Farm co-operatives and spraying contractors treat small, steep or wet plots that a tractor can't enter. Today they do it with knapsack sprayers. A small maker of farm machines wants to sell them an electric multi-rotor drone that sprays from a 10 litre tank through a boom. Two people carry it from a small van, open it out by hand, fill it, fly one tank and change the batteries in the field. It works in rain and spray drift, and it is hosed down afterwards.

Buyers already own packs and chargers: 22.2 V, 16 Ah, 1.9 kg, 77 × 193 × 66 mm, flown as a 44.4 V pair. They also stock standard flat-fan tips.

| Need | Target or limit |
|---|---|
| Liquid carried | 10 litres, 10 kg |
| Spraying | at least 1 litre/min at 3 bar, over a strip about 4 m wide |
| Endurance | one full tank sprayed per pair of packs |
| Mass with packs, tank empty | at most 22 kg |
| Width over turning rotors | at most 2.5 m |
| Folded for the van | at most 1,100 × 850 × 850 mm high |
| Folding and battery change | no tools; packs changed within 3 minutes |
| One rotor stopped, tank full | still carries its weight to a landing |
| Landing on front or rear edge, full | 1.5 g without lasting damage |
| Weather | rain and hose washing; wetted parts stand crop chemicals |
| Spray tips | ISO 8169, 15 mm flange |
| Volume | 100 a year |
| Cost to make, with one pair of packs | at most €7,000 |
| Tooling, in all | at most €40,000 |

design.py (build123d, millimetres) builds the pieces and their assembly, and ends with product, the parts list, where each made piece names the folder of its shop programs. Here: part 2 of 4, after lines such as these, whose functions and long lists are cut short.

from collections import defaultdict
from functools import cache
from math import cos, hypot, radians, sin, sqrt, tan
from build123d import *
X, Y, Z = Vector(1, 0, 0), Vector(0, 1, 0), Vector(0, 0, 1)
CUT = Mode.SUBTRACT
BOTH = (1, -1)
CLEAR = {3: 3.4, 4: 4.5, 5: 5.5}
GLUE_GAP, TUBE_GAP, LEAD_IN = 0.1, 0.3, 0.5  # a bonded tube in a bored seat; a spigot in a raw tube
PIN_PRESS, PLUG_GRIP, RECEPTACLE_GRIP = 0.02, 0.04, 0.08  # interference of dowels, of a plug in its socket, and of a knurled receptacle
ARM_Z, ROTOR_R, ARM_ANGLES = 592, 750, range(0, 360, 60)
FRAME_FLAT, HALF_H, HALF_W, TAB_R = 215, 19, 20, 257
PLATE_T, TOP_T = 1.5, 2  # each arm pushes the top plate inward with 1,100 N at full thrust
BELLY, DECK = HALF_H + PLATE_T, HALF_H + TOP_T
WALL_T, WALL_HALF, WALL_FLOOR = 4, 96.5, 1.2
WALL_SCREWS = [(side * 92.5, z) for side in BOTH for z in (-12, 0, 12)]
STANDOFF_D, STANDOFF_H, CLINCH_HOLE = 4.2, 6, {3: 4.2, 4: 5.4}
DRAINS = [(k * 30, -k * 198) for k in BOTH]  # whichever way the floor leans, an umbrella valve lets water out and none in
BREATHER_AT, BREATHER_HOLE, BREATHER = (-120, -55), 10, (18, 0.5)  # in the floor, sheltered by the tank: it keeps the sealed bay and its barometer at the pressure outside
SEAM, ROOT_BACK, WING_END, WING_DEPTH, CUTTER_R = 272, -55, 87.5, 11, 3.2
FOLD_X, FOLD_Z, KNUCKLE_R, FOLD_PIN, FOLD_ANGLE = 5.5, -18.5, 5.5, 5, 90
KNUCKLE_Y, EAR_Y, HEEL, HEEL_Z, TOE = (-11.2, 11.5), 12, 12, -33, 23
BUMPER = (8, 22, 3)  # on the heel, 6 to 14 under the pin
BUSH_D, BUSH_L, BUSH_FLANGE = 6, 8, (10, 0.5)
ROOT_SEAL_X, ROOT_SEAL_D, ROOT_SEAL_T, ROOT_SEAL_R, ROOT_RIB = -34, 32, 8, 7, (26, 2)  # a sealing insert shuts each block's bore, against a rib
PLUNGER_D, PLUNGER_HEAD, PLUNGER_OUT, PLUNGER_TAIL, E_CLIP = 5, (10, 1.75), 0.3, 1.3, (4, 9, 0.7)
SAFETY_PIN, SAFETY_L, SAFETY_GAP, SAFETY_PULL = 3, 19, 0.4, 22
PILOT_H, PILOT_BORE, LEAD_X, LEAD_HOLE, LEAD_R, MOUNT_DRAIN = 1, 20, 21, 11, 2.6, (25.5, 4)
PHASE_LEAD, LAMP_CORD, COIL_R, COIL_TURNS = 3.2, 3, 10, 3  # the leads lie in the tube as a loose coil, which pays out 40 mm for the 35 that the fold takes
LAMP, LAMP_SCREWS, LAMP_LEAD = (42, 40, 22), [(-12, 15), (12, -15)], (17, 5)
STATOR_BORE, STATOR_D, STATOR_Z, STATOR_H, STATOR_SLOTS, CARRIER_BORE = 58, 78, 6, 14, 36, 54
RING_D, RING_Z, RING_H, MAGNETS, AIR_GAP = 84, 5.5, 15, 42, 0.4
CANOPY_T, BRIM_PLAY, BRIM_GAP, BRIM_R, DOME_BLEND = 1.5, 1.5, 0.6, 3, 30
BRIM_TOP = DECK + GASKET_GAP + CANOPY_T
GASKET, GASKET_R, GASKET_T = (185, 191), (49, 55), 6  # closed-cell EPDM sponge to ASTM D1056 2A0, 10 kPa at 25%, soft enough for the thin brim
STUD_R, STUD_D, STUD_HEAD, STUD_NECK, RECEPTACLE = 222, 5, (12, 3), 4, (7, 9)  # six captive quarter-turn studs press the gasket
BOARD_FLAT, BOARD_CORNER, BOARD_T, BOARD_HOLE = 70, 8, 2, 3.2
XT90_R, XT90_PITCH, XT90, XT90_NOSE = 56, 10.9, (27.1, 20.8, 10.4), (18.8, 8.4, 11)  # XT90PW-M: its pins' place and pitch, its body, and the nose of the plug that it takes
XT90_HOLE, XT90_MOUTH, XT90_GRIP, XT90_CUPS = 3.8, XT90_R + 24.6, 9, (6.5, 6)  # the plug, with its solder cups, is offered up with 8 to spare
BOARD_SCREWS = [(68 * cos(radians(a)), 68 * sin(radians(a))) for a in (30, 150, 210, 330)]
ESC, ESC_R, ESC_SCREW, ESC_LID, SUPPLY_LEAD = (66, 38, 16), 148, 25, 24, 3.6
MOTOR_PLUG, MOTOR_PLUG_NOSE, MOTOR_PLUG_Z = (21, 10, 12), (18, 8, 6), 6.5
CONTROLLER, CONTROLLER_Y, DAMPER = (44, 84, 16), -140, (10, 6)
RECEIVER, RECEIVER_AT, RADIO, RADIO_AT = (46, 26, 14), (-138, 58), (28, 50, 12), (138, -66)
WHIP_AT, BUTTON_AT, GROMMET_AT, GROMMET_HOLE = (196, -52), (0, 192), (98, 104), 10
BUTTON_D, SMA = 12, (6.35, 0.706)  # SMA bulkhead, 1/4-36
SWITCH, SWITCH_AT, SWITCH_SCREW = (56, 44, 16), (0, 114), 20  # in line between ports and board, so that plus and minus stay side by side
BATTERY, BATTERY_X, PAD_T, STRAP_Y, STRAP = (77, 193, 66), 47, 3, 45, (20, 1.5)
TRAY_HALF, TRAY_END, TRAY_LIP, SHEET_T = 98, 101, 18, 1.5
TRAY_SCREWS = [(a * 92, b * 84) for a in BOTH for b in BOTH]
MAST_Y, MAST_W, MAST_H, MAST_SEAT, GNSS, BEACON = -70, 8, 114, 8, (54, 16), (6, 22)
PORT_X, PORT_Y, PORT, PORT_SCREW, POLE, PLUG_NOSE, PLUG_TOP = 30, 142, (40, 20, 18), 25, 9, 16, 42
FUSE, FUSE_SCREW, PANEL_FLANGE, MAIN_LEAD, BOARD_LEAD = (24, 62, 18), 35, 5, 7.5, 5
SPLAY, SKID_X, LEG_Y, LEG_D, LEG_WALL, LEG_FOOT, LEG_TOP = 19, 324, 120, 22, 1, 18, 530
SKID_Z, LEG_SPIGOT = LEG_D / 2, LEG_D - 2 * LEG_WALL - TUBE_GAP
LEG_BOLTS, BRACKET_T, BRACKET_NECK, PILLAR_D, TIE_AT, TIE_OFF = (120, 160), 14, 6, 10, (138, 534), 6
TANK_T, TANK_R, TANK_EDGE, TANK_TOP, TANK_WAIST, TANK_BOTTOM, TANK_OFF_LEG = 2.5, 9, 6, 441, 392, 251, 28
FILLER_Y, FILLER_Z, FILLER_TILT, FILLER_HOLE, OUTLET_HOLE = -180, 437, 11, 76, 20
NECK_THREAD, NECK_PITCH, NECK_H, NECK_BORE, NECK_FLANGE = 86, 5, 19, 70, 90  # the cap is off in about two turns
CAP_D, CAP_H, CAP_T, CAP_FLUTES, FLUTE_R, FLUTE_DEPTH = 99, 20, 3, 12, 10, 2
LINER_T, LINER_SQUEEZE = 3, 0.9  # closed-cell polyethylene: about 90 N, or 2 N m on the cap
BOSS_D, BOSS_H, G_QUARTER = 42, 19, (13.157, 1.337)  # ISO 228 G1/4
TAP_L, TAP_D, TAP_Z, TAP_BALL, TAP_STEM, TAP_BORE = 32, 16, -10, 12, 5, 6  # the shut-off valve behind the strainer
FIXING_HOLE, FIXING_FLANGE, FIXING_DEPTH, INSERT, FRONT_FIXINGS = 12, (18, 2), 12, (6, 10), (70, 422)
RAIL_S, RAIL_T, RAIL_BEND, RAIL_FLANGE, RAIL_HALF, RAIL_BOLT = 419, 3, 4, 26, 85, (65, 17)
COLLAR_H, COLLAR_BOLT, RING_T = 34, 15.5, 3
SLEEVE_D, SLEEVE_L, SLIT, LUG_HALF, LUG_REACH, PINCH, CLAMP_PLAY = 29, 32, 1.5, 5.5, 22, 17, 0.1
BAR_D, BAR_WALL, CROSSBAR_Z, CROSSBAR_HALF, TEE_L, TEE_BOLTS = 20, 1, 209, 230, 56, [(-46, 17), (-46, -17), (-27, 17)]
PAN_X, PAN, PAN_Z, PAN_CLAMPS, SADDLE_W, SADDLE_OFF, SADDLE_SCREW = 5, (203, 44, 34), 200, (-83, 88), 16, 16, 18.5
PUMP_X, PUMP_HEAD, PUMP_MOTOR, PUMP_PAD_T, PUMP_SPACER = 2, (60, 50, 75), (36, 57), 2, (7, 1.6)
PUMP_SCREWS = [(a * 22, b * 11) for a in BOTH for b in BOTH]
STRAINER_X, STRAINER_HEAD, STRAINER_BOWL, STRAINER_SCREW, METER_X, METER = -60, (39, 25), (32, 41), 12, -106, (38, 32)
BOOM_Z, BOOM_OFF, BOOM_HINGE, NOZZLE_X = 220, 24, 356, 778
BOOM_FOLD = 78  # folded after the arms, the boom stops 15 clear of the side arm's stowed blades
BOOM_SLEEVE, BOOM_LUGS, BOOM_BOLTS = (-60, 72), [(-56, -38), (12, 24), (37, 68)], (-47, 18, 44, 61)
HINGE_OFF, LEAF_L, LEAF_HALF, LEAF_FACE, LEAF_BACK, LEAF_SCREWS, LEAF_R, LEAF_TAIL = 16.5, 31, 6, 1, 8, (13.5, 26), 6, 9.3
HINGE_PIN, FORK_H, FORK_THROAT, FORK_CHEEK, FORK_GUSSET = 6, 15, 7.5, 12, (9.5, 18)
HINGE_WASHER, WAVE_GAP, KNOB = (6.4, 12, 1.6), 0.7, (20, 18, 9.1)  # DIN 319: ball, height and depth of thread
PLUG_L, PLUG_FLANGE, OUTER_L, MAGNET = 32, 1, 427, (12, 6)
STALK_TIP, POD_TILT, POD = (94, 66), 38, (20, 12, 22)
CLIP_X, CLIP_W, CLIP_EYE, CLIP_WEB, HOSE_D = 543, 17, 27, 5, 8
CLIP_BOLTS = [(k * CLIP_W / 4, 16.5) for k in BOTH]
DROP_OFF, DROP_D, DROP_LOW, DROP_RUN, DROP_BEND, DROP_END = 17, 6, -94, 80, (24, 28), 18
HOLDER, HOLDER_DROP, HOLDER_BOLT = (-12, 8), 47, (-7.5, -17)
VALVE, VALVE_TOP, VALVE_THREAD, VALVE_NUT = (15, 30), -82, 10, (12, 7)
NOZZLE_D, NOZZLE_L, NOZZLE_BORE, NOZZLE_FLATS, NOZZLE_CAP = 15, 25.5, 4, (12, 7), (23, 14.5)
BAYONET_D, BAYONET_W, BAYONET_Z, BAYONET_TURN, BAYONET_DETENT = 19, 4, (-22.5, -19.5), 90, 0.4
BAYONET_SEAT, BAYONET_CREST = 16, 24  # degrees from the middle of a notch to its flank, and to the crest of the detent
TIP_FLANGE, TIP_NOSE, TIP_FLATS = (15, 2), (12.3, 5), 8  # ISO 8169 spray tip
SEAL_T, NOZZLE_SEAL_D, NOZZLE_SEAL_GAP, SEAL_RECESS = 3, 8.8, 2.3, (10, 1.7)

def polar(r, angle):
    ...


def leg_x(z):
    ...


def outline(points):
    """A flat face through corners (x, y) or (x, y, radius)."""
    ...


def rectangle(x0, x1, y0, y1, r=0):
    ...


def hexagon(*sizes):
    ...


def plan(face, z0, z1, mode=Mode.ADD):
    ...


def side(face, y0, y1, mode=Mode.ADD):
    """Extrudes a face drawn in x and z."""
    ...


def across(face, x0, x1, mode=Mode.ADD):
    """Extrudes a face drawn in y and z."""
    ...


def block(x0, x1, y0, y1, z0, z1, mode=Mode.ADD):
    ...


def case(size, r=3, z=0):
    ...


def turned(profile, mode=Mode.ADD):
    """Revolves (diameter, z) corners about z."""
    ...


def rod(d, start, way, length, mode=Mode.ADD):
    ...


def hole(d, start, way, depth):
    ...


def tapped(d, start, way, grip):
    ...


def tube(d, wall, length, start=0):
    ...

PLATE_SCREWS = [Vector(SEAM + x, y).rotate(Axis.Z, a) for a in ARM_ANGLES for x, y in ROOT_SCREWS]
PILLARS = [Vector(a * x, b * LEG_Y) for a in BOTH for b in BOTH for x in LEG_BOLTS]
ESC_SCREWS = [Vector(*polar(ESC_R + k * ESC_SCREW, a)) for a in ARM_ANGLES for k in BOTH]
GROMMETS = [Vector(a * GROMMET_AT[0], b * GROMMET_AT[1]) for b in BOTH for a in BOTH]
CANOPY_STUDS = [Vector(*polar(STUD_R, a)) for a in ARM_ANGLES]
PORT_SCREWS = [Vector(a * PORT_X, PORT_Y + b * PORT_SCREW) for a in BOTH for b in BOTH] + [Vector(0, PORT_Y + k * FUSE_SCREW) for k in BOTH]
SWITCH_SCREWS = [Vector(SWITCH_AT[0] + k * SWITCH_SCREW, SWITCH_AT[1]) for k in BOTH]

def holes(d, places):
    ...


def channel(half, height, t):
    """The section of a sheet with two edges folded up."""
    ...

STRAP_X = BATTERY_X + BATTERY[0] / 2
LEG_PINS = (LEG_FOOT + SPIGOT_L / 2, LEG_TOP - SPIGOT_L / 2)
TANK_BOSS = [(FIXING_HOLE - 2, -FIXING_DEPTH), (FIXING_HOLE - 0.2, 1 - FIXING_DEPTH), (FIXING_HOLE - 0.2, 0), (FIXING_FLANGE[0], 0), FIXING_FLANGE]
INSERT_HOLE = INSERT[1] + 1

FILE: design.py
def make_tank_boss():
    """Welded all round into the wall; the hole for its insert is blind, so nothing leads to the liquid."""
    with BuildPart() as boss:
        turned([(0, -FIXING_DEPTH), *TANK_BOSS, (0, FIXING_FLANGE[1])])
        hole(INSERT[0], (0, 0, FIXING_FLANGE[1]), -Z, INSERT_HOLE)
    return boss.part


NECK_RELIEF = (NECK_THREAD - 1.3 * NECK_PITCH, 6.5)
NECK = [(FILLER_HOLE - 0.6, -TANK_T), (FILLER_HOLE - 0.6, 0), (NECK_FLANGE, 0), (NECK_FLANGE, 2.5), (NECK_RELIEF[0], 2.5), NECK_RELIEF, (NECK_THREAD, NECK_RELIEF[1]),
        (NECK_THREAD, NECK_H - 1.8), (NECK_RELIEF[0], NECK_H)]


def make_filler_neck():
    with BuildPart() as neck:
        turned([(NECK_BORE, -TANK_T), *NECK, (NECK_BORE, NECK_H)])
    return neck.part


CAP_ROOF = CAP_H - CAP_T
CAP_RELIEF, CAP_PILOT = (NECK_THREAD + 0.6, CAP_ROOF - 4), 2  # the plain mouth sets the cap square before its thread bites
CAP_OUTSIDE = [(CAP_D - 1, 0), (CAP_D, 0.5), (CAP_D, CAP_H - 2), (CAP_D - 4, CAP_H)]
VENT_D, AIR_HOLE, AIR_HOLES = 3, 1.5, [(k * 4, 0) for k in BOTH]


def make_filler_cap():
    with BuildPart() as cap:
        turned([(CAP_RELIEF[0], 0), *CAP_OUTSIDE, (VENT_D, CAP_H), (VENT_D, CAP_ROOF), (CAP_RELIEF[0], CAP_ROOF), CAP_RELIEF, (NECK_THREAD, CAP_RELIEF[1]),
                (NECK_THREAD, CAP_PILOT), (CAP_RELIEF[0], CAP_PILOT)])
        with PolarLocations(CAP_D / 2 + FLUTE_R - FLUTE_DEPTH, CAP_FLUTES):
            Cylinder(FLUTE_R, 3 * CAP_H, mode=CUT)
        for x, y in AIR_HOLES:
            hole(AIR_HOLE, (x, y, CAP_ROOF), Z, CAP_T)
    return cap.part


def make_cap_seal():
    with BuildPart() as seal:
        tube(NECK_THREAD, 9, LINER_T)
    return seal.part


OUTLET_BOSS = [(BOSS_D - 4, -BOSS_H), (BOSS_D, 2 - BOSS_H), (BOSS_D, 0), (OUTLET_HOLE - 0.4, 0), (OUTLET_HOLE - 0.4, TANK_T - 0.5)]


def make_outlet_boss():
    with BuildPart() as boss:
        turned([(G_QUARTER[0], -BOSS_H), *OUTLET_BOSS, (G_QUARTER[0], TANK_T - 0.5)])
    return boss.part


RAIL_BACK, EYE_R = FIXING_FLANGE[1] - TANK_OFF_LEG, COLLAR_BOLT + 4.5


def rail_floor():
    """The flat of the rail, with an eye for each leg."""
    edge, end = RAIL_BACK + RAIL_T + RAIL_BEND, LEG_Y + 16
    half = [(edge, RAIL_HALF, 0), (-EYE_R, RAIL_HALF + 6, 0), (-EYE_R, end, 14), (EYE_R, end, 14), (EYE_R, LEG_Y - 16, 10), (-6, LEG_Y - 50, 20)]
    with BuildSketch() as floor:
        add(outline([(x, -y, r) for x, y, r in half] + half[::-1]))
        for k in BOTH:
            holes(LEG_D + 0.6, [(0, k * LEG_Y)])
            holes(CLEAR[3], [(a * COLLAR_BOLT, k * LEG_Y) for a in BOTH])
    return floor.sketch.face()


def make_tank_rail():
    floor, x, t, r = rail_floor(), RAIL_BACK, RAIL_T, RAIL_BEND
    with BuildPart() as rail:
        plan(floor, 0, t)
        side(outline([(x, RAIL_FLANGE), (x, 0, r + t), (x + r + 2 * t, 0), (x + r + 2 * t, t), (x + t, t, r), (x + t, RAIL_FLANGE)]), -RAIL_HALF, RAIL_HALF)
        for k in BOTH:
            hole(CLEAR[5], (x, k * RAIL_BOLT[0], RAIL_BOLT[1]), X, t)
    return rail.part


def make_tank_ring():
    with BuildPart() as ring:
        with BuildSketch():
            RectangleRounded(2 * EYE_R, 32, 14)
            holes(LEG_D + 0.6, [(0, 0)])
            holes(CLEAR[3], [(a * COLLAR_BOLT, 0) for a in BOTH])
        extrude(amount=RING_T)
    return ring.part


def make_tank_collar():
    with BuildPart() as collar:
        case((2 * EYE_R - 1, 31, COLLAR_H), 13.5)
        block(-LUG_HALF, LUG_HALF, 0, LUG_REACH + 4, 6, COLLAR_H - 6)
        hole(LEG_D + CLAMP_PLAY, (0, 0, 0), Z, COLLAR_H)
        block(-SLIT / 2, SLIT / 2, 0, LUG_REACH + 4, 0, COLLAR_H, CUT)
        hole(CLEAR[4], (-LUG_HALF, LUG_REACH - 1, COLLAR_H / 2), X, 2 * LUG_HALF)
        for a in BOTH:
            hole(CLEAR[3], (a * COLLAR_BOLT, 0, 0), Z, COLLAR_H)
    return collar.part


# Crossbar and pump

LEG_WAY = Z.rotate(Axis.Y, -SPLAY)
TEE_SEAT = leg_x(CROSSBAR_Z) - CROSSBAR_HALF
TEE_PINCH = -18.5


def make_crossbar():
    with BuildPart() as bar:
        tube(BAR_D, BAR_WALL, 2 * CROSSBAR_HALF, -CROSSBAR_HALF)
    return bar.part


def make_tee_clamp():
    with BuildPart() as tee:
        rod(SLEEVE_D, LEG_WAY * (-SLEEVE_L / 2), LEG_WAY, SLEEVE_L)
        rod(SLEEVE_D - 1, (-TEE_L, 0, 0), X, TEE_L)
        rod(8, (TEE_PINCH, -SLEEVE_D / 2, 0), Y, SLEEVE_D)
        for x, z in TEE_BOLTS:
            side(rectangle(x - 7, x + 7, min(0, z / PINCH * LUG_REACH), max(0, z / PINCH * LUG_REACH), 2), -LUG_HALF, LUG_HALF)
        for x, z in TEE_BOLTS:
            hole(CLEAR[3], (x, -LUG_HALF, z), Y, 2 * LUG_HALF)
        hole(LEG_D + CLAMP_PLAY, LEG_WAY * -SLEEVE_L, LEG_WAY, 2 * SLEEVE_L)
        hole(BAR_D + CLAMP_PLAY, (-TEE_L, 0, 0), X, TEE_L - TEE_SEAT)
        hole(CLEAR[3], (TEE_PINCH, -SLEEVE_D / 2, 0), Y, SLEEVE_D)
        block(-TEE_L, 0, -SLIT / 2, SLIT / 2, -SLEEVE_L, SLEEVE_L, CUT)
    return tee.part


def make_saddle():
    """Clamps on the crossbar; its pad carries the pump tray or the flow meter."""
    half = SADDLE_W / 2
    with BuildPart() as saddle:
        rod(SLEEVE_D - 2, (-half, 0, 0), X, SADDLE_W)
        across(rectangle(-SADDLE_OFF, 6 - SADDLE_OFF, -6, SADDLE_SCREW + 5.5, 1), -half, half)
        across(rectangle(0, LUG_REACH, -LUG_HALF, LUG_HALF, 1), -half, half)
        hole(BAR_D + CLAMP_PLAY, (-half, 0, 0), X, SADDLE_W)
        block(-half, half, 0, LUG_REACH, -SLIT / 2, SLIT / 2, CUT)
        hole(CLEAR[3], (0, PINCH, -LUG_HALF), Z, 2 * LUG_HALF)
        hole(CLEAR[4], (0, -SADDLE_OFF, SADDLE_SCREW), Y, 6)
    return saddle.part


PAN_FLOOR_HOLES = [(PUMP_X - PAN_X + x, y, CLEAR[4]) for x, y in PUMP_SCREWS] + [(STRAINER_X - PAN_X + k * STRAINER_SCREW, 0, CLEAR[4]) for k in BOTH] + [(60, 0, 6)]
PAN_BACK_HOLES = [(x - PAN_X, CROSSBAR_Z + SADDLE_SCREW - PAN_Z) for x in PAN_CLAMPS]
PAN_RELIEF = 2 * SHEET_T + 1


def make_pump_tray():
    length, width, height = PAN
    with BuildPart() as tray:
        across(channel(width / 2, height, SHEET_T), PAN_RELIEF - length / 2, length / 2 - PAN_RELIEF)
        side(channel(length / 2, height, SHEET_T), PAN_RELIEF - width / 2, width / 2 - PAN_RELIEF)
        for x, y, d in PAN_FLOOR_HOLES:
            hole(d, (x, y, 0), Z, SHEET_T)
        for x, z in PAN_BACK_HOLES:
            hole(CLINCH_HOLE[4], (x, width / 2, z), -Y, SHEET_T)
    return tray.part


def make_pump_pad():
    with BuildPart() as pad:
        with BuildSketch():
            RectangleRounded(PUMP_HEAD[0] - 2, PAN[1] - 8, 3)
            holes(PUMP_SPACER[0] + 0.4, PUMP_SCREWS)
        extrude(amount=PUMP_PAD_T)
    return pad.part


# Boom


@cache
def make_boom_clamp_right():
    (x0, x1), lean = BOOM_SLEEVE, Rot(Y=-SPLAY)
    with BuildPart() as clamp:
        rod(SLEEVE_D, (x0, BOOM_OFF, 0), X, x1 - x0)
        rod(SLEEVE_D, LEG_WAY * (-SLEEVE_L / 2), LEG_WAY, SLEEVE_L)
        add(Solid.make_box(2 * LUG_HALF, LUG_REACH + 2, 20).moved(lean * Pos(-LUG_HALF, -LUG_REACH - 2, -10)))
        add(Solid.make_box(20, BOOM_OFF, 18).moved(lean * Pos(-10, 0, -9)))
        for a, b in BOOM_LUGS:
            side(rectangle(a, b, 0, LUG_REACH, 1.5), BOOM_OFF - LUG_HALF, BOOM_OFF + LUG_HALF)
        hole(BAR_D + CLAMP_PLAY, (x0, BOOM_OFF, 0), X, x1 - x0)
        hole(LEG_D + CLAMP_PLAY, LEG_WAY * -SLEEVE_L, LEG_WAY, 2 * SLEEVE_L)
        block(x0, x1, BOOM_OFF - SLIT / 2, BOOM_OFF + SLIT / 2, 0, LUG_REACH, CUT)
        add(Solid.make_box(SLIT, SLEEVE_L, SLEEVE_L).moved(lean * Pos(-SLIT / 2, -SLEEVE_L, -SLEEVE_L / 2)), mode=CUT)
        hole(CLEAR[4], (lean * Pos(-LUG_HALF, 3 - LUG_REACH, 0)).position, X.rotate(Axis.Y, -SPLAY), 2 * LUG_HALF)
        for x in BOOM_BOLTS:
            hole(CLEAR[3], (x, BOOM_OFF - LUG_HALF, PINCH), Y, 2 * LUG_HALF)
    return clamp.part


def make_boom_clamp_left():
    right = make_boom_clamp_right()
    with BuildPart() as clamp:
        add(right)
        mirror(about=Plane.YZ, mode=Mode.REPLACE)
    return clamp.part


CENTRE_HALF = BOOM_HINGE - PLUG_FLANGE


def make_centre_boom():
    with BuildPart() as boom:
        tube(BAR_D, BAR_WALL, 2 * CENTRE_HALF, -CENTRE_HALF)
        for k in BOTH:
            for x in LEAF_SCREWS:
                hole(CLEAR[4], (0, 0, k * (BOOM_HINGE - x)), -Y, BAR_D)
    return boom.part


def make_outer_boom():
    with BuildPart() as boom:
        tube(BAR_D, BAR_WALL, OUTER_L, PLUG_FLANGE)
        for x in LEAF_SCREWS:
            hole(CLEAR[4], (0, 0, x), -Y, BAR_D)
    return boom.part


PLUG_D = BAR_D - 2 * BAR_WALL - TUBE_GAP
PLUG = [(BAR_D - 0.5, 0), (BAR_D - 0.5, PLUG_FLANGE), (PLUG_D, PLUG_FLANGE), (PLUG_D, PLUG_L - LEAD_IN), (PLUG_D - 2 * LEAD_IN, PLUG_L)]


def make_boom_plug():
    with BuildPart() as plug:
        turned([(0, 0), *PLUG, (0, PLUG_L)])
        hole(MAGNET[0] + GLUE_GAP, (0, 0, 0), Z, MAGNET[1] + 0.1)
        for z in LEAF_SCREWS:
            tapped(4, (0, -PLUG_D / 2, z), Y, 9.5)
    return plug.part


HINGE_BORE = HINGE_PIN + 0.01
FORK_GAP = (-LEAF_HALF - HINGE_WASHER[2], LEAF_HALF + HINGE_WASHER[2] + WAVE_GAP)


def leaf_holes():
    hole(BAR_D, (-LEAF_L, HINGE_OFF, 0), X, 2 * LEAF_L)
    hole(HINGE_BORE, (0, 0, -FORK_H), Z, 2 * FORK_H)
    for x in LEAF_SCREWS:
        hole(CLEAR[4], (-x, 0, 0), Y, HINGE_OFF)


def make_hinge_leaf():
    """The tongue of the hinge. Its tail meets the fork when the boom is folded."""
    tip, root = (Vector(t, LEAF_FACE).rotate(Axis.Z, -BOOM_FOLD) for t in (LEAF_TAIL, 0))
    shape = [(-LEAF_L, LEAF_BACK), (-LEAF_L, LEAF_FACE), (-LEAF_R, LEAF_FACE, CUTTER_R), (-LEAF_R, -3), (-2, tip.Y), (tip.X, tip.Y), (root.X, root.Y), (0, LEAF_R), (-FORK_THROAT, LEAF_BACK)]
    with BuildPart() as leaf:
        plan(outline(shape), -LEAF_HALF, LEAF_HALF)
        rod(2 * LEAF_R, (0, 0, -LEAF_HALF), Z, 2 * LEAF_HALF)
        leaf_holes()
    return leaf.part


def make_hinge_fork():
    near, far = FORK_GUSSET
    half = [(-LEAF_L, LEAF_HALF, 0), (-far, LEAF_HALF, CUTTER_R), (-near, FORK_CHEEK, 0), (-FORK_THROAT, FORK_CHEEK, 0)]
    cheek = [(-FORK_THROAT, LEAF_BACK), (-FORK_THROAT, LEAF_FACE), (-LEAF_R, LEAF_FACE), (-LEAF_R, 0), (0, 0), (0, LEAF_R)]
    with BuildPart() as fork:
        side(outline(half + [(x, -z, r) for x, z, r in half[::-1]]), LEAF_FACE, LEAF_BACK)
        plan(outline(cheek), -FORK_CHEEK, FORK_CHEEK)
        rod(2 * LEAF_R, (0, 0, -FORK_H), Z, 2 * FORK_H)
        block(-FORK_THROAT, LEAF_R, -LEAF_R, LEAF_BACK, *FORK_GAP, CUT)
        leaf_holes()
    return fork.part


def make_antenna_stalk():
    (a, b), (tx, tz) = BOOM_LUGS[2], STALK_TIP
    with BuildPart() as stalk:
        with BuildSketch():
            add(outline([(a, PINCH - 3.5, 1), (b - 1, PINCH - 3.5, 1), (b + 1, LUG_REACH - 1), (tx + 3, tz - 1), (tx - 2, tz + 3), (a, LUG_REACH - 1)]))
            add(outline([(a + 5, LUG_REACH, 0.5), (b - 1.5, LUG_REACH, 0.5), (tx - 2.5, tz - 4, 0.8)]), mode=CUT)
            holes(CLEAR[3], [(x, PINCH) for x in BOOM_BOLTS[2:]])
        extrude(amount=SHEET_T / 2, both=True)
    return stalk.part


def make_hose_clip():
    half = CLIP_W / 2
    with BuildPart() as clip:
        rod(BAR_D + 4, (-half, 0, 0), X, CLIP_W)
        rod(HOSE_D + 4, (-half, 0, CLIP_EYE), X, CLIP_W)
        block(-half, half, -CLIP_WEB / 2, CLIP_WEB / 2, 0, CLIP_EYE)
        hole(BAR_D + CLAMP_PLAY, (-half, 0, 0), X, CLIP_W)
        hole(HOSE_D + 0.8, (-half, 0, CLIP_EYE), X, CLIP_W)
        block(-half, half, -0.5, 0.5, 0, CLIP_EYE, CUT)
        for x, z in CLIP_BOLTS:
            hole(CLEAR[3], (x, -CLIP_WEB / 2, z), Y, CLIP_WEB)
    return clip.part


@cache
def make_nozzle_holder_right():
    (x0, x1), (bx, bz) = HOLDER, HOLDER_BOLT
    with BuildPart() as holder:
        rod(BAR_D + 5, (x0, 0, 0), X, x1 - x0)
        across(outline([(-LUG_HALF, 0), (-LUG_HALF, -24, 3), (DROP_OFF - 7, -HOLDER_DROP, 2), (DROP_OFF + 7, -HOLDER_DROP, 2), (DROP_OFF + 7, -22, 2), (LUG_HALF, -22), (LUG_HALF, 0)]), x0, x1)
        hole(BAR_D + CLAMP_PLAY, (x0, 0, 0), X, BOOM_HINGE + PLUG_FLANGE + OUTER_L - NOZZLE_X - x0)
        block(x0, x1, -SLIT / 2, SLIT / 2, -HOLDER_DROP, 0, CUT)
        hole(CLEAR[3], (bx, -LUG_HALF, bz), Y, 2 * LUG_HALF)
        hole(DROP_D + 0.4, (0, DROP_OFF, -HOLDER_DROP), Z, HOLDER_DROP)
    return holder.part


def make_nozzle_holder_left():
    right = make_nozzle_holder_right()
    with BuildPart() as holder:
        add(right)
        mirror(about=Plane.YZ, mode=Mode.REPLACE)
    return holder.part


def drop_path():
    r, angle = DROP_BEND
    with BuildLine(Plane.XZ) as path:
        straight = Line((0, 0), (0, DROP_RUN))
        bend = JernArc(straight @ 1, straight % 1, r, angle)
        PolarLine(bend @ 1, DROP_END, direction=bend % 1)
    return path.wire()


def make_drop_pipe():
    path = drop_path()
    with BuildPart() as pipe:
        with BuildSketch():
            Circle(DROP_D / 2)
            Circle(DROP_D / 2 - 1, mode=CUT)
        sweep(path=path)
    return pipe.part


NOZZLE_TOP = 8
NOZZLE = [(NOZZLE_D - 1, -NOZZLE_L), (NOZZLE_D, LEAD_IN - NOZZLE_L), (NOZZLE_D, 0), (VALVE_THREAD - 1.5, 0), (VALVE_THREAD - 1.5, 2), (VALVE_THREAD, 2), (VALVE_THREAD, NOZZLE_TOP - 0.7),
          (VALVE_THREAD - 1.4, NOZZLE_TOP)]


def bayonet_lugs():
    with BuildSketch() as lugs:
        Rectangle(BAYONET_W, 2 * BAYONET_D)
        Circle(BAYONET_D / 2, mode=Mode.INTERSECT)
        Circle(NOZZLE_D / 2)
    return lugs.sketch.face()


def make_nozzle_body():
    flats, high = NOZZLE_FLATS
    lugs = bayonet_lugs()
    with BuildPart() as body:
        turned([(0, -NOZZLE_L), *NOZZLE, (0, NOZZLE_TOP)])
        plan(lugs, *BAYONET_Z)
        for k in BOTH:
            block(k * flats / 2, k * NOZZLE_D, -NOZZLE_D, NOZZLE_D, -high, 0, CUT)
        hole(NOZZLE_BORE, (0, 0, -NOZZLE_L), Z, NOZZLE_L + NOZZLE_TOP)
        hole(SEAL_RECESS[0], (0, 0, -NOZZLE_L), Z, SEAL_RECESS[1])
    return body.part


def make_nozzle_seal():
    with BuildPart() as seal:
        tube(NOZZLE_SEAL_D, (NOZZLE_SEAL_D - NOZZLE_BORE) / 2, SEAL_T)
    return seal.part


TIP_Z, NOZZLE_CAP_T = SEAL_RECESS[1] - NOZZLE_L - NOZZLE_SEAL_GAP - TIP_FLANGE[1], 2.5


def make_nozzle_cap():
    """In the nozzle body's heights. Seal and liquid push it down, so it hangs on the lugs by the roof of its two tracks: a quarter turn along their ramps
    squeezes the seal and passes a detent, and the lugs seat in a notch against a stop. Its slot takes the tip's flats."""
    (d, h), (low, top), foot = NOZZLE_CAP, BAYONET_Z, TIP_Z - NOZZLE_CAP_T
    groove, half, floor, slack = BAYONET_D + 0.5, BAYONET_W / 2 + 0.15, low - BAYONET_DETENT - 0.3, top + SEAL_T - NOZZLE_SEAL_GAP
    roof = [(0, top), (BAYONET_SEAT, top), (BAYONET_CREST, top - BAYONET_DETENT), (BAYONET_TURN - BAYONET_SEAT, slack), (BAYONET_TURN, slack)]
    with BuildPart() as track:
        for lug in (90, 270):
            add(Solid.make_loft([rectangle(NOZZLE_D / 3, d, floor, z).moved(Rot(Z=lug + angle) * Rot(X=90)).outer_wire() for angle, z in roof], ruled=True))
        block(-half, half, -d, d, floor, top)
        plan(rectangle(-half, half, -d, d).rotate(Axis.Z, BAYONET_TURN), floor, foot + h)
        rod(groove, (0, 0, foot), Z, 2 * h, Mode.INTERSECT)
    with BuildPart() as cap:
        turned([(0, foot), (d - 4, foot), (d, foot + 2), (d, foot + h - 1), (d - 1, foot + h), (NOZZLE_D + 0.3, foot + h), (NOZZLE_D + 0.3, TIP_Z), (0, TIP_Z)])
        with BuildSketch(Plane.XY.offset(foot)):
            Circle(TIP_NOSE[0] / 2 + 0.15)
            Rectangle(d, TIP_FLATS + 0.2, mode=Mode.INTERSECT)
        extrude(amount=NOZZLE_CAP_T, mode=CUT)
        add(track.part, mode=CUT)
    return cap.part


# Bought parts, to their catalogue sizes

HEADS = {"ISO4762": {3: (5.5, 3, 2.5), 4: (7, 4, 3), 5: (8.5, 5, 4)}, "ISO7380": {3: (5.7, 1.65, 2), 4: (7.6, 2.2, 2.5), 5: (9.5, 2.75, 3)}}
NUTS = {3: (5.5, 2.4, 4), 4: (7, 3.2, 5), 5: (8, 4.7, 6.2)}


def make_screw(standard, d, length):
    head, high, key = HEADS[standard][d]
    crown = [(head, high - 0.1 * d), (head - 0.2 * d, high)] if standard == "ISO4762" else [(head, 0.15 * high), (0.85 * head, 0.6 * high), (0.55 * head, high)]
    with BuildPart() as screw:
        turned([(0, -length), (0.77 * d, -length), (d, 0.12 * d - length), (d, 0), (head, 0), *crown, (0, high)])
        plan(hexagon(key / 2), 0.45 * high, high, CUT)
    return screw.part


def make_locknut(d):
    flats, body, high = NUTS[d]
    with BuildPart() as nut:
        plan(hexagon(flats / 2), 0, body)
        turned([(0, body), (0.94 * flats, body), (0.8 * flats, high), (0, high)])
        hole(d, (0, 0, 0), Z, high)
    return nut.part


def make_turned(*profile):
    with BuildPart() as part:
        turned(list(profile))
    return part.part


def make_ring(bore, d, high):
    return make_turned((bore, 0), (d, 0), (d, high), (bore, high))


def make_dowel(d, length):
    return make_turned((0, 0), (0.8 * d, 0), (d, 0.1 * d), (d, length - 0.1 * d), (0.8 * d, length), (0, length))


def make_clinch_nut(d, body, high):
    return make_turned((d, -0.9), (CLINCH_HOLE[d], -0.9), (CLINCH_HOLE[d], 0), (body, 0), (body, high), (d, high))


def make_bush():
    flange, t = BUSH_FLANGE
    return make_turned((FOLD_PIN + 0.04, -t), (flange, -t), (flange, 0), (BUSH_D + 0.04, 0), (BUSH_D + 0.04, BUSH_L - t), (FOLD_PIN + 0.04, BUSH_L - t))


SHOULDER_THREAD = 9.5


def make_shoulder_screw(d, length):
    """ISO 7379, with an M5 end."""
    end = -length - SHOULDER_THREAD
    with BuildPart() as screw:
        turned([(0, end), (4, end), (5, end + 0.5), (5, -length), (d - 0.03, -length), (d - 0.03, 0), (10, 0), (10, 4), (9, 4.5), (0, 4.5)])
        plan(hexagon(1.5), 2, 4.5, CUT)
    return screw.part


PHASES = (-1, 0, 1)

ROOT_HOLES = [(PHASE_LEAD, *polar(ROOT_SEAL_R, 60 * j)) for j in PHASES] + [(LAMP_CORD, -ROOT_SEAL_R, 0)]
MOTOR_HOLES = [(PHASE_LEAD, *polar(LEAD_R, 180 - 120 * j)) for j in PHASES]


def make_insert(d, t, leads):
    """A sealing insert with a hole (d, x, y) for each lead. Its seat is smaller, and squeezes it on to them."""
    with BuildPart() as insert:
        turned([(0, 0), (0.9 * d, 0), (d, t / 4), (d, t - t / 4), (0.9 * d, t), (0, t)])
        for lead, x, y in leads:
            hole(lead, (x, y, 0), Z, t)
    return insert.part


def make_tapping_screw():
    return make_turned((0, -9.5), (0.6, -9.5), (2.9, -7.2), (2.9, 0), (5.5, 0), (5.5, 1.4), (3.6, 2.4), (0, 2.4))


def make_e_clip():
    groove, d, t = E_CLIP
    with BuildPart() as clip:
        tube(d, (d - groove) / 2, t)
        block(0, d, -0.42 * groove, 0.42 * groove, 0, t, CUT)
    return clip.part


def make_safety_pin():
    """Its sprung ball, behind the far link, is left undrawn"""
    with BuildPart() as pin:
        turned([(0, -SAFETY_L), (SAFETY_PIN - 1, -SAFETY_L), (SAFETY_PIN, LEAD_IN - SAFETY_L), (SAFETY_PIN, 0), (4, 0), (4, 3), (0, 3)])
        with Locations(Pos(Z=7) * Rot(X=90)):
            Torus(5.5, 0.5)
    return pin.part


def make_stator():
    """Slotted lamination stack; the end turns of its coils stand above and below."""
    with BuildPart() as stator:
        with BuildSketch():
            Circle(STATOR_D / 2)
            Circle(STATOR_BORE / 2, mode=CUT)
            with PolarLocations(STATOR_D / 2, STATOR_SLOTS):
                Rectangle(3, 1.6, mode=CUT)
        extrude(amount=STATOR_H)
        turned([(STATOR_BORE + 5, -2.5), (STATOR_D - 4, -2.5), (STATOR_D - 4, STATOR_H + 2.5), (STATOR_BORE + 5, STATOR_H + 2.5)])
    return stator.part


def make_magnet_ring():
    bore = STATOR_D + 2 * AIR_GAP
    with BuildPart() as ring:
        with BuildSketch():
            Circle(RING_D / 2)
            Circle(bore / 2, mode=CUT)
            with PolarLocations(bore / 2, MAGNETS):
                Rectangle(3, 1, mode=CUT)
        extrude(amount=RING_H)
    return ring.part


def make_lamp():
    with BuildPart() as lamp:
        case(LAMP, 3, -LAMP[2])
        for x, y in LAMP_SCREWS:
            hole(CLEAR[3], (x, y, 0), -Z, LAMP[2])
            hole(6.5, (x, y, -6), -Z, LAMP[2])
        for x in BOTH:
            for z in (-6, -16):
                hole(3, (x * 14, -LAMP[1] / 2, z), Y, 0.8)
                hole(3, (x * 14, LAMP[1] / 2, z), -Y, 0.8)
    return lamp.part


def keyed(length, width, key=3):
    x, y = length / 2, width / 2
    return outline([(-x, -y), (x - key, -y), (x, key - y), (x, y - key), (x - key, y), (-x, y)])


def make_speed_controller():
    width, high, deep = MOTOR_PLUG_NOSE
    with BuildPart() as esc:
        case(ESC, 2)
        for y in range(-15, 16, 5):
            block(ESC_LID - ESC[0] / 2, ESC[0] / 2, y - 1.2, y + 1.2, ESC[2] - 3, ESC[2], CUT)
        across(keyed(width, high).moved(Pos(Y=MOTOR_PLUG_Z)), ESC[0] / 2 - deep, ESC[0] / 2, CUT)
        for k in BOTH:
            hole(3, (k * ESC_SCREW, 0, 0), Z, 6)
    return esc.part


def make_motor_plug():
    width, high, deep = MOTOR_PLUG_NOSE
    with BuildPart() as plug:
        plan(keyed(width + PLUG_GRIP, high + PLUG_GRIP), -deep, 0)
        case(MOTOR_PLUG, 2)
    return plug.part


def make_supply_socket():
    """From its mouth, on the board. Its shrouded contacts, and two side lugs that are soldered through the board as the pins are, are left undrawn"""
    (length, width, high), (nose, thick, deep) = XT90, XT90_NOSE
    with BuildPart() as socket:
        block(-length, 0, -width / 2, width / 2, 0, high)
        across(keyed(nose, thick, 2).moved(Pos(Y=high / 2)), -deep - 0.3, 0, CUT)
        for k in BOTH:
            rod(XT90_HOLE - 0.2, (XT90_R - XT90_MOUTH, k * XT90_PITCH / 2, 0), -Z, BOARD_T + 1)
    return socket.part


def make_supply_plug():
    (_, width, high), (nose, thick, deep), (cup, long) = XT90, XT90_NOSE, XT90_CUPS
    with BuildPart() as plug:
        across(keyed(width, high - 0.2, 2).moved(Pos(Y=high / 2)), 0, XT90_GRIP)
        across(keyed(nose + PLUG_GRIP, thick + PLUG_GRIP, 2).moved(Pos(Y=high / 2)), -deep, 0)
        for k in BOTH:
            rod(cup, (XT90_GRIP, k * XT90_PITCH / 2, high / 2), X, long)
    return plug.part


SWITCH_SOCKETS = {"button": (22, -2), "kill": (-22, -2), "current": (-22, -12)}


def make_main_switch():
    cased = make_module(SWITCH, SWITCH_SOCKETS.values())
    with BuildPart() as switch:
        add(cased)
        for k in BOTH:
            hole(3, (k * SWITCH_SCREW, 0, 0), Z, 6)
    return switch.part


def make_module(size, sockets=()):
    """A cased board, with plain sockets (x, y) in its lid."""
    with BuildPart() as module:
        case(size)
        for x, y in sockets:
            block(x - 4, x + 4, y - 2, y + 2, size[2] - 3, size[2], CUT)
    return module.part


def make_gnss():
    (d, h), (stub, tall), half = GNSS, BEACON, (MAST_W + GLUE_GAP) / 2
    with BuildPart() as gnss:
        turned([(0, 0), (d, 0), (d, h, 5), (stub, h), (stub, h + tall, 2), (0, h + tall)])
        block(-half, half, -half, half, 0, MAST_SEAT, CUT)
    return gnss.part


def make_grommet(bore, seat, t):
    return make_turned((bore, -2), (seat, -2), (seat + 1.4, 0), (seat, 0), (seat, t), (seat + 3, t), (seat + 3, t + 1.5, 1), (bore, t + 1.5))


def make_whip():
    return make_turned((0, -30), (4, -30, 1.5), (5, -10), (9, -8), (9, 0), (SMA[0], 0), (SMA[0], 10), (0, 10))


def make_panel_nut(d, flats, high):
    with BuildPart() as nut:
        plan(hexagon(flats / 2), 0, high)
        hole(d, (0, 0, 0), Z, high)
    return nut.part


def make_button():
    with BuildPart() as button:
        turned([(0, -4), (9, -4, 1), (9, -2), (16, -2, 1), (16, 0), (BUTTON_D, 0), (BUTTON_D, 12), (0, 12)])
        for k in BOTH:
            block(k * 2.5 - 1, k * 2.5 + 1, -0.3, 0.3, 12, 16)
    return button.part


def make_battery_port():
    length, width, high = PORT
    with BuildPart() as port:
        case((2 * PORT_SCREW + 8, width + 4, PANEL_FLANGE), 3, -PANEL_FLANGE)
        case(PORT, 1)
        plan(keyed(length - 3, width - 3), high - PLUG_NOSE, high, CUT)
        for k in BOTH:
            hole(3, (k * PORT_SCREW, 0, 0), -Z, PANEL_FLANGE)
    return port.part


def make_battery_plug():
    length, width, high = PORT
    with BuildPart() as plug:
        plan(keyed(length - 3 + PLUG_GRIP, width - 3 + PLUG_GRIP), high - PLUG_NOSE, high)
        case((length, width, PLUG_TOP - high), 2, high)
    return plug.part


def make_battery():
    with BuildPart() as battery:
        case(BATTERY, 5)
        chamfer(battery.faces().sort_by(Axis.Z)[-1].edges(), 2)
    return battery.part


def make_strap():
    (w, t), top = STRAP, SHEET_T + PAD_T + BATTERY[2]
    with BuildPart() as strap:
        side(rectangle(-STRAP_X - t, STRAP_X + t, -t, top + t, t), -w / 2, w / 2)
        side(rectangle(-STRAP_X, STRAP_X, 0, top), -w / 2, w / 2, CUT)
    return strap.part


# From the plate's underside
STUD_TOP, RECEPTACLE_H, STUD_JAWS = BRIM_TOP - HALF_H, BRIM_TOP - CANOPY_T - E_CLIP[2] - HALF_H, (2.4, 3.4)


def make_canopy_stud():
    """Pushed in, its nose snaps under the receptacle's jaws; a quarter turn brings its flats to them and frees it. An E-clip keeps it in the brim."""
    (d, h), (low, high), groove = STUD_HEAD, STUD_JAWS, (RECEPTACLE_H - 0.05, RECEPTACLE_H + E_CLIP[2])
    with BuildPart() as stud:
        turned([(0, 0.4), (STUD_NECK - 1, 0.4), (STUD_D, low - 0.4), (STUD_D, low), (STUD_NECK - 0.1, low), (STUD_NECK - 0.1, high + 0.6), (STUD_D, high + 0.6),
                (STUD_D, STUD_TOP), (d, STUD_TOP), (d, STUD_TOP + h - 0.5), (d - 1, STUD_TOP + h), (0, STUD_TOP + h)])
        turned([(E_CLIP[0], z) for z in groove] + [(STUD_D + 1, z) for z in groove[::-1]], CUT)
        for k in BOTH:
            block(k * (STUD_NECK - 0.1) / 2, k * STUD_D, -STUD_D, STUD_D, 0, low, CUT)
        block(-d / 2, d / 2, -0.75, 0.75, STUD_TOP + h - 1.2, STUD_TOP + h, CUT)
    return stud.part


def make_receptacle():
    """Its two jaws are the legs of a wire spring, drawn as part of its body"""
    shank, body = RECEPTACLE[0] + RECEPTACLE_GRIP, RECEPTACLE[1]
    with BuildPart() as receptacle:
        turned([(STUD_D + 0.3, 0), (shank, 0), (shank, TOP_T), (body, TOP_T), (body, RECEPTACLE_H), (STUD_D + 0.3, RECEPTACLE_H)])
        for k in BOTH:
            block(-STUD_NECK / 2, STUD_NECK / 2, k * STUD_NECK / 2, k * (STUD_D / 2 + 0.5), *STUD_JAWS)
    return receptacle.part


def make_umbrella(t):
    """It lies under the holes of a wall t thick, and opens only downward: air into the tank, water out of the frame."""
    return make_turned((0, -t - 1.2), (8, -t - 1.2), (12, -t), (VENT_D, -t), (VENT_D, 0), (4, 0), (3, 1.2), (0, 1.2))


def make_breather():
    """Water-repellent mesh on an adhesive ring: air passes both ways. The mesh is drawn as a plain skin"""
    d, t = BREATHER
    return make_turned((BREATHER_HOLE, 0), (d, 0), (d, t), (0, t), (0, t / 2), (BREATHER_HOLE, t / 2))


OUTLET_L = 14


def make_outlet_fitting():
    with BuildPart() as fitting:
        plan(hexagon(8.5), -7, 0)
        turned([(0, -OUTLET_L), (14, -OUTLET_L), (14, -7), (G_QUARTER[0], -7), (G_QUARTER[0], 10), (0, 10)])
        hole(HOSE_D, (0, 0, -OUTLET_L), Z, 12)
        hole(6, (0, 0, -OUTLET_L), Z, OUTLET_L + 10)
    return fitting.part


def make_tank_valve():
    with BuildPart() as valve:
        rod(TAP_D, (0, 0, 0), -Z, -2 * TAP_Z)
        rod(HOSE_D, (0, 0, 0), Z, 10)
        port((0, 0, 2 * TAP_Z), -Z, TAP_L + 2 * TAP_Z)
        hole(TAP_BORE, (0, 0, -TAP_L), Z, TAP_L + 10)
        hole(TAP_STEM + 0.06, (0, 0, TAP_Z), X, 10)
        with Locations((0, 0, TAP_Z)):
            Sphere(TAP_BALL / 2 + 0.03, rotation=(0, 0, 180), mode=CUT)
    return valve.part


def make_valve_lever():
    """With its stem and ball."""
    with BuildPart() as lever:
        Sphere(TAP_BALL / 2, rotation=(0, 0, 180))
        rod(TAP_STEM, (0, 0, 0), X, 9)
        across(outline([(-6.5, 6, 4), (-3, -22, 2), (3, -22, 2), (6.5, 6, 4)]), 9, 12)
        hole(TAP_BORE, (0, 0, -TAP_BALL), Z, 2 * TAP_BALL)
    return lever.part


def make_fuse():
    with BuildPart() as holder:
        case((FUSE[0] + 4, 2 * FUSE_SCREW + 8, PANEL_FLANGE), 3, -PANEL_FLANGE)
        case(FUSE, 2)
        for k in BOTH:
            hole(3, (0, k * FUSE_SCREW, 0), -Z, PANEL_FLANGE)
    return holder.part


def make_cable_tie():
    with BuildPart() as tie:
        rod(4.08, (0, 0, 0), -Y, 10)
        block(-3, 3, 0, TIE_OFF, -2.5, 2.5)
        rod(8, (0, TIE_OFF, -2.5), Z, 5)
        hole(5.4, (0, TIE_OFF, -2.5), Z, 5)
    return tie.part


def port(start, way, length=12):
    """An 8 mm push-in port."""
    way = way.normalized()
    rod(14, start, way, length)
    hole(HOSE_D, Vector(start) + way * length, -way, 10)


def passage(*points):
    """The way of the liquid through a bought unit, without its valves, mesh or turbine"""
    for a, b in zip(map(Vector, points), map(Vector, points[1:])):
        way = (b - a).normalized()
        hole(5, a - way, way, (b - a).length + 2)


def elbow(start, out, way):
    """A push-in port on a swivel elbow."""
    corner = Vector(start) + out * 11
    rod(12, start, out, 11)
    with Locations(corner):
        Sphere(7.5)
    port(corner + way * 2, way, 14)


PUMP_AXIS, PUMP_PORT = -PUMP_MOTOR[0] / 2 - 1, (-13, -15)
DOWN_LEFT = -Z.rotate(Axis.Y, 28)


def make_pump():
    (w, depth, h), (d, length), (px, pz) = PUMP_HEAD, PUMP_MOTOR, PUMP_PORT
    with BuildPart() as pump:
        case(PUMP_HEAD, 3, -h)
        across(rectangle(-d / 2, d / 2, PUMP_AXIS - d / 2, PUMP_AXIS + d / 2, 8), w / 2, w / 2 + length)
        for k in BOTH:
            rod(4.5, (w / 2 + length - 10, -d / 2, PUMP_AXIS - 4 + 5.5 * k), -Y, 1.5)  # screws of the brush holder
        elbow((px, -depth / 2, pz), -Y, DOWN_LEFT)
        port((px, depth / 2, pz - 22), Y)
        corner = Vector(px, -depth / 2 - 11, pz)
        passage(corner + DOWN_LEFT * 6, corner, (px, -18, pz), (px, -18, pz - 22), (px, depth / 2 + 2, pz - 22))
        hole(8.06, (-14, 0, PUMP_AXIS), X, w / 2 + length + 14)
        hole(26, (w / 2 + 4, 0, PUMP_AXIS), X, length - 14)
        hole(24, (-6, 0, PUMP_AXIS), X, 14)
        for x, y in PUMP_SCREWS:
            hole(4, (x, y, 0), -Z, 8)
    return pump.part


def make_pump_rotor():
    """Shaft, magnet and the eccentric that works the diaphragm."""
    with BuildPart() as rotor:
        rod(8, (-13.9, 0, 0), X, PUMP_HEAD[0] / 2 + PUMP_MOTOR[1] + 13)
        rod(24, (PUMP_HEAD[0] / 2 + 5, 0, 0), X, PUMP_MOTOR[1] - 16)
        rod(18, (-5, 0, -1.5), X, 12)
    return rotor.part


def make_strainer_head():
    d, h = STRAINER_HEAD
    with BuildPart() as head:
        turned([(0, 0), (d, 0), (d, 3 - h), (d - 3, -h), (STRAINER_BOWL[0], -h), (STRAINER_BOWL[0], 8 - h), (0, 8 - h)])
        rod(12, (-10, 0, -10), -X, 14)
        elbow((-24, 0, -10), -X, -Z)
        port((0, d / 2 - 3, -10), Y)
        passage((0, d / 2, -10), (0, 10, -10), (0, 10, 8 - h))
        passage((0, 0, 8 - h), (0, 0, -10), (-35, 0, -10), (-35, 0, -16))
        for k in BOTH:
            hole(4, (k * STRAINER_SCREW, 0, 0), -Z, 7)
    return head.part


def make_strainer_bowl():
    d, h = STRAINER_BOWL
    with BuildPart() as bowl:
        turned([(0, -h), (d, -h, 7), (d, 8), (d - 4, 8), (d - 4, 2 - h, 5), (0, 2 - h)])
        for a in range(15, 360, 45):
            rod(2, (*polar(d / 2, a), 8 - h), Z, h - 9)  # grip ribs
    return bowl.part


METER_PORT, METER_WAY = Vector(5 - METER[0] / 2, 0, 16), (DOWN_LEFT - X * 0.3).normalized()


def make_flow_meter():
    d, h = METER
    with BuildPart() as meter:
        turned([(0, 0), (d - 8, 0), (d, 4), (d, h - 8), (d - 12, h - 5), (d - 16, h), (0, h)])
        for a in range(45, 360, 90):
            rod(8, (*polar(d / 2, a), 6), Z, h - 12)
        port(METER_PORT, METER_WAY, 18)
        port((0, d / 2 - 3, METER_PORT.Z), Y, 14)
        passage(METER_PORT + METER_WAY * 8, METER_PORT, Z * METER_PORT.Z, (0, d / 2 + 1, METER_PORT.Z))
        hole(4, (0, 0, 0), Z, 8)
    return meter.part


def make_splitter():
    with BuildPart() as splitter:
        rod(HOSE_D, (0, -10, 0), Y, 12)
        side(rectangle(-14, 14, -7, 7, 6.9), 2, 26)
        for k in BOTH:
            hole(HOSE_D, (k * 7, 26, 0), -Y, 12)
            passage((0, 7, 0), (k * 7, 14, 0))
        passage((0, -10, 0), (0, 7, 0))
    return splitter.part


def make_antenna_pod():
    w, t, h = POD
    with BuildPart() as pod:
        side(outline([(2 - w / 2, -5, 1), (w / 2 - 4, -5, 1), (w / 2 + 1, h - 5, 1), (-w / 2, h - 5, 1)]), -t / 2, t / 2)
        block(-6, 5, -SHEET_T / 2 - 0.05, SHEET_T / 2 + 0.05, -5, 2.5, CUT)
    return pod.part


def make_ball_knob():
    d, high, deep = KNOB
    with BuildPart() as knob:
        with Locations((0, 0, d / 2 - high)):
            Sphere(d / 2)
        block(-d, d, -d, d, 0, d, CUT)
        hole(5, (0, 0, 0), -Z, deep)
    return knob.part


COLLET = DROP_D - 0.1


def make_coupler():
    return make_turned((COLLET, -8), (11, -8), (12, 8), (14, 8), (14, 11), (HOSE_D, 11), (HOSE_D, 2), (4, 2), (4, 0), (COLLET, 0))


VALVE_SEAT = NOZZLE_TOP + NOZZLE_SEAL_GAP


def make_check_valve():
    """Its nut swages a ferrule on the pipe, and is tightened with the fan lying along the boom."""
    (d, h), (flats, nut), seat = VALVE, VALVE_NUT, DROP_LOW - VALVE_TOP
    with BuildPart() as valve:
        plan(hexagon(flats / 2), -nut, 0)
        turned([(0, -nut), (flats - 2, -nut), (flats - 2, -nut - 1), (d, -nut - 2), (d, -h), (0, -h)])
        for k in BOTH:
            block(k * flats / 2, k * d, -d, d, -2 * nut - 1, -nut, CUT)
        turned([(0, 0), (COLLET, 0), (COLLET, seat), (3, seat), (3, VALVE_SEAT - h), (VALVE_THREAD, VALVE_SEAT - h), (VALVE_THREAD, -h), (0, -h)], CUT)
    return valve.part


def make_tip():
    """Its fan lies along its flats."""
    (d, t), (nose, low) = TIP_FLANGE, TIP_NOSE
    with BuildPart() as tip:
        turned([(NOZZLE_BORE, t), (d, t), (d, 0), (nose, 0), (nose, -low, 1), (0.9, -low), (0.9, 2 - low), (NOZZLE_BORE, -1)])
        block(-nose, nose, -0.6, 0.6, -low, 1 - low, CUT)
        for k in BOTH:
            block(-nose, nose, k * TIP_FLATS / 2, k * nose, -low, 0, CUT)
    return tip.part


# Where each copy goes, in the order of assembly
# Every screw in a tapped hole is bought with a nylon locking patch on its thread; the others have locknuts.

AT, BODIES = defaultdict(list), defaultdict(list, frame=[])
JOINS, ORDER, JOINTS, STOPS, FOLLOWERS, SPRINGS, DRIVES, CABLES = ([] for _ in range(8))


def at(point, way=Z, x_dir=None):
    return Plane(Vector(point), x_dir=x_dir, z_dir=way).location


def join(kind, copies, *others):
    for copy in [copies] if isinstance(copies, str) else copies:
        JOINS.extend([copy, other, kind] for other in others)


class Station:
    """A frame of reference, the body that its pieces move with, and the list of steps that they go into."""

    def __init__(self, frame, body="frame", steps=ORDER):
        self.frame, self.body, self.steps = frame, body, steps

    def moved(self, place=Pos(), body=None, steps=None):
        return Station(self.frame * place, body or self.body, self.steps if steps is None else steps)

    def point(self, p):
        return [round(v, 3) for v in (self.frame * Pos(Vector(p))).position]

    def way(self, v):
        return [round(c, 5) for c in (self.frame * Pos(Vector(v).normalized())).position - self.frame.position]

    def copy(self, name, place=Pos()):
        AT[name].append(self.frame * place)
        BODIES[self.body].append(f"{name}-{len(AT[name])}")
        return BODIES[self.body][-1]

    def step(self, copies, way, travel, **words):
        self.steps.append({"put": copies, "from": self.way(way), "travel": travel, **words})

    def put(self, name, place=Pos(), way=Z, travel=60, **words):
        copy = self.copy(name, place)
        self.step([copy], way, travel, **words)
        return copy

    def drive(self, name, seats, way=Z, travel=30):
        """Screws, nuts and pins that go in side by side, their heads toward way."""
        copies = [self.copy(name, at(seat, way)) for seat in seats]
        self.step(copies, way, travel)
        return copies

    def bolt(self, screw, d, seats, way, grip):
        """Bolts through a grip, with their locknuts."""
        self.drive(screw, seats, way, grip + 12)
        self.drive(f"Locknut M{d}", [Vector(seat) - way * grip for seat in seats], -way, 10)

    def aside(self, group):
        self.steps.append({"group": group, "steps": []})
        return self.moved(steps=self.steps[-1]["steps"])

    def hinge(self, name, on, moves, point, axis, **words):
        JOINTS.append({"name": name, "type": "hinge", "on": on, "moves": moves, "at": self.point(point), "axis": self.way(axis), **words})

    def slide(self, name, on, point, axis, **words):
        self.hinge(name, on, name, point, axis, type="slide", **words)

    def via(self, point, way):
        return [self.body, self.point(point), self.way(way)]


def cable(d, finish, *through):
    CABLES.append({"d": d, "finish": finish, "through": list(through)})


world = Station(Pos())
hub = Station(Pos(0, 0, ARM_Z))
rays = [hub.moved(Rot(Z=a)) for a in ARM_ANGLES]
lift = lambda places, z: [Vector(*tuple(p)[:2], z) for p in places]
FLOOR, BOARD_Z = -HALF_H, STANDOFF_H - BELLY
DAMPERS = [(a * 15, CONTROLLER_Y + b * 34) for a in BOTH for b in BOTH]
PORTS = [Pos(k * PORT_X, PORT_Y, HALF_H) * Rot(Z=90 * k) for k in BOTH]


def fit_centre_frame():
    plate = hub.put("Bottom plate", Pos(Z=-BELLY))
    join("press", hub.drive("Standoff", lift(BOARD_SCREWS, -BELLY)), plate)
    grommets = [hub.copy(f"{lead} grommet", Pos(p - Z * BELLY)) for lead, p in zip(("Antenna", "Antenna", "Pump", "Meter"), GROMMETS)]
    hub.step(grommets, Z, 10)
    join("snap", grommets, plate)
    drains = [hub.copy("Drain valve", Pos(*p, FLOOR)) for p in DRAINS]
    hub.step(drains, -Z, 10)
    join("snap", drains, plate)
    join("glue", hub.put("Breather vent", Pos(*BREATHER_AT, FLOOR), travel=10), plate)  # by its own acrylic adhesive
    for name, nut, place in (("Arming button", "Button nut", BUTTON_AT), ("Telemetry antenna", "Antenna nut", WHIP_AT)):
        hub.put(name, Pos(*place, -BELLY), -Z)
        hub.put(nut, Pos(*place, FLOOR))
    for ray in rays:
        aside = ray.moved(Pos(SEAM, 0, 0))
        root = aside.put("Root block")
        for k in BOTH:
            join("press", aside.put("Fold bush", at((FOLD_X, k * EAR_Y, FOLD_Z), k * Y), -k * Y, 9), root)
        join("glue", aside.put("Fold bumper", at((-BUMPER[2], 0, HEEL_Z + BUMPER[0] / 2 + 0.5), X, Z), X, 15), root)
    hub.drive("Button screw M4x8", lift(PLATE_SCREWS, -BELLY), -Z)
    for n, ray in enumerate(rays):
        wall = ray.moved(Rot(Z=30) * at((FRAME_FLAT - WALL_T, 0, 0), X, Y))
        join("glue", wall.put("Truss wall"), plate, f"Root block-{n + 1}", f"Root block-{(n + 1) % len(rays) + 1}")  # bedded in silicone sealant
        wall.drive("Button screw M3x10", lift(WALL_SCREWS, WALL_T))
    aside = hub.aside("power board")
    board = aside.put("Power board", Pos(Z=BOARD_Z))
    outlets = [ray.moved(Pos(XT90_MOUTH, 0, BOARD_Z + BOARD_T)) for ray in rays]
    sockets = [outlet.moved(steps=aside.steps).put("Supply socket", travel=15) for outlet in outlets]
    join("solder", sockets, board)
    hub.step(["@power board"], Z, 60)
    hub.drive("Button screw M3x6", lift(BOARD_SCREWS, BOARD_Z + BOARD_T))
    for ray in rays:
        ray.put("Speed controller", Pos(ESC_R, 0, FLOOR))
    hub.put("Main switch", Pos(*SWITCH_AT, FLOOR))
    hub.drive("Button screw M3x6", lift(ESC_SCREWS + SWITCH_SCREWS, -BELLY), -Z)
    for outlet, socket in zip(outlets, sockets):
        plug = outlet.put("Supply plug", way=X, path=[[(XT90_NOSE[2] + 2) * c for c in outlet.way(X)], [0, 0, 60]])
        join("press", plug, socket)  # held by its sprung contacts, and pulled by hand
    dampers = hub.drive("Damper", lift(DAMPERS, FLOOR))
    join("glue", dampers, plate, hub.put("Flight controller", Pos(0, CONTROLLER_Y, FLOOR + DAMPER[1])))
    join("glue", [hub.put("Receiver", Pos(*RECEIVER_AT, FLOOR)), hub.put("Telemetry radio", Pos(*RADIO_AT, FLOOR))], plate)
    hub.drive("Pillar", lift(PILLARS, FLOOR))
    lid = hub.aside("top plate")
    top = lid.put("Top plate", Pos(Z=HALF_H))
    join("press", lid.drive("Stud receptacle", lift(CANOPY_STUDS, HALF_H)), top)
    join("press", lid.drive("Clinch nut M3", lift(TRAY_SCREWS, HALF_H), -Z), top)
    lid.step([lid.copy("Battery port", place) for place in PORTS], -Z, 30)
    lid.put("Main fuse", Pos(0, PORT_Y, HALF_H), -Z, 30)
    lid.drive("Button screw M3x6", lift(PORT_SCREWS, DECK))
    hub.step(["@top plate"], Z, 60)  # on a bead of non-setting flange sealant along walls and blocks, so that it seals and still unscrews
    hub.drive("Button screw M4x8", lift(PLATE_SCREWS, DECK))
    join("glue", hub.put("Canopy gasket", Pos(Z=(DECK + BRIM_TOP - CANOPY_T - GASKET_T) / 2)), top)


flanks = [world.moved(Rot(Z=turn) * Pos(SKID_X, 0, SKID_Z) * Rot(Y=-SPLAY)) for turn in (0, 180)]
TEE_X, BOOM_CLAMP_X = leg_x(CROSSBAR_Z), leg_x(BOOM_Z)
SADDLES = [Pos(x, -LEG_Y, CROSSBAR_Z) for x in PAN_CLAMPS] + [Pos(METER_X, -LEG_Y, CROSSBAR_Z) * Rot(X=-90)]


def tie_seat(k, y):
    return world.moved(Pos(k * TIE_AT[0], y + BRACKET_T / 2, TIE_AT[1]) * Rot(Y=-k * SPLAY))


def fit_leg(flank, y, bracket):
    leg = flank.put("Leg", Pos(Y=y), -Z, LEG_TOP)
    join("glue", leg, bracket)
    join("press", flank.drive("Dowel 4x22", [(0, y - LEG_D / 2, LEG_PINS[1])], Y), bracket)
    return leg


def fit_collar(flank, y):
    """Collar and ring, bolted on an eye of the tank rail."""
    seat = flank.moved(Pos(0, y, RAIL_S + RAIL_T) * Rot(Z=180 * (y > 0)))
    collar = seat.put("Tank collar")
    seat.put("Tank ring", Pos(Z=COLLAR_H))
    seat.bolt("Cap screw M3x45", 3, [(a * COLLAR_BOLT, 0, COLLAR_H + RING_T) for a in BOTH], Z, RAIL_T + COLLAR_H + RING_T)
    seat.bolt("Cap screw M4x20", 4, [(LUG_HALF, LUG_REACH - 1, COLLAR_H / 2)], X, 2 * LUG_HALF)
    return collar
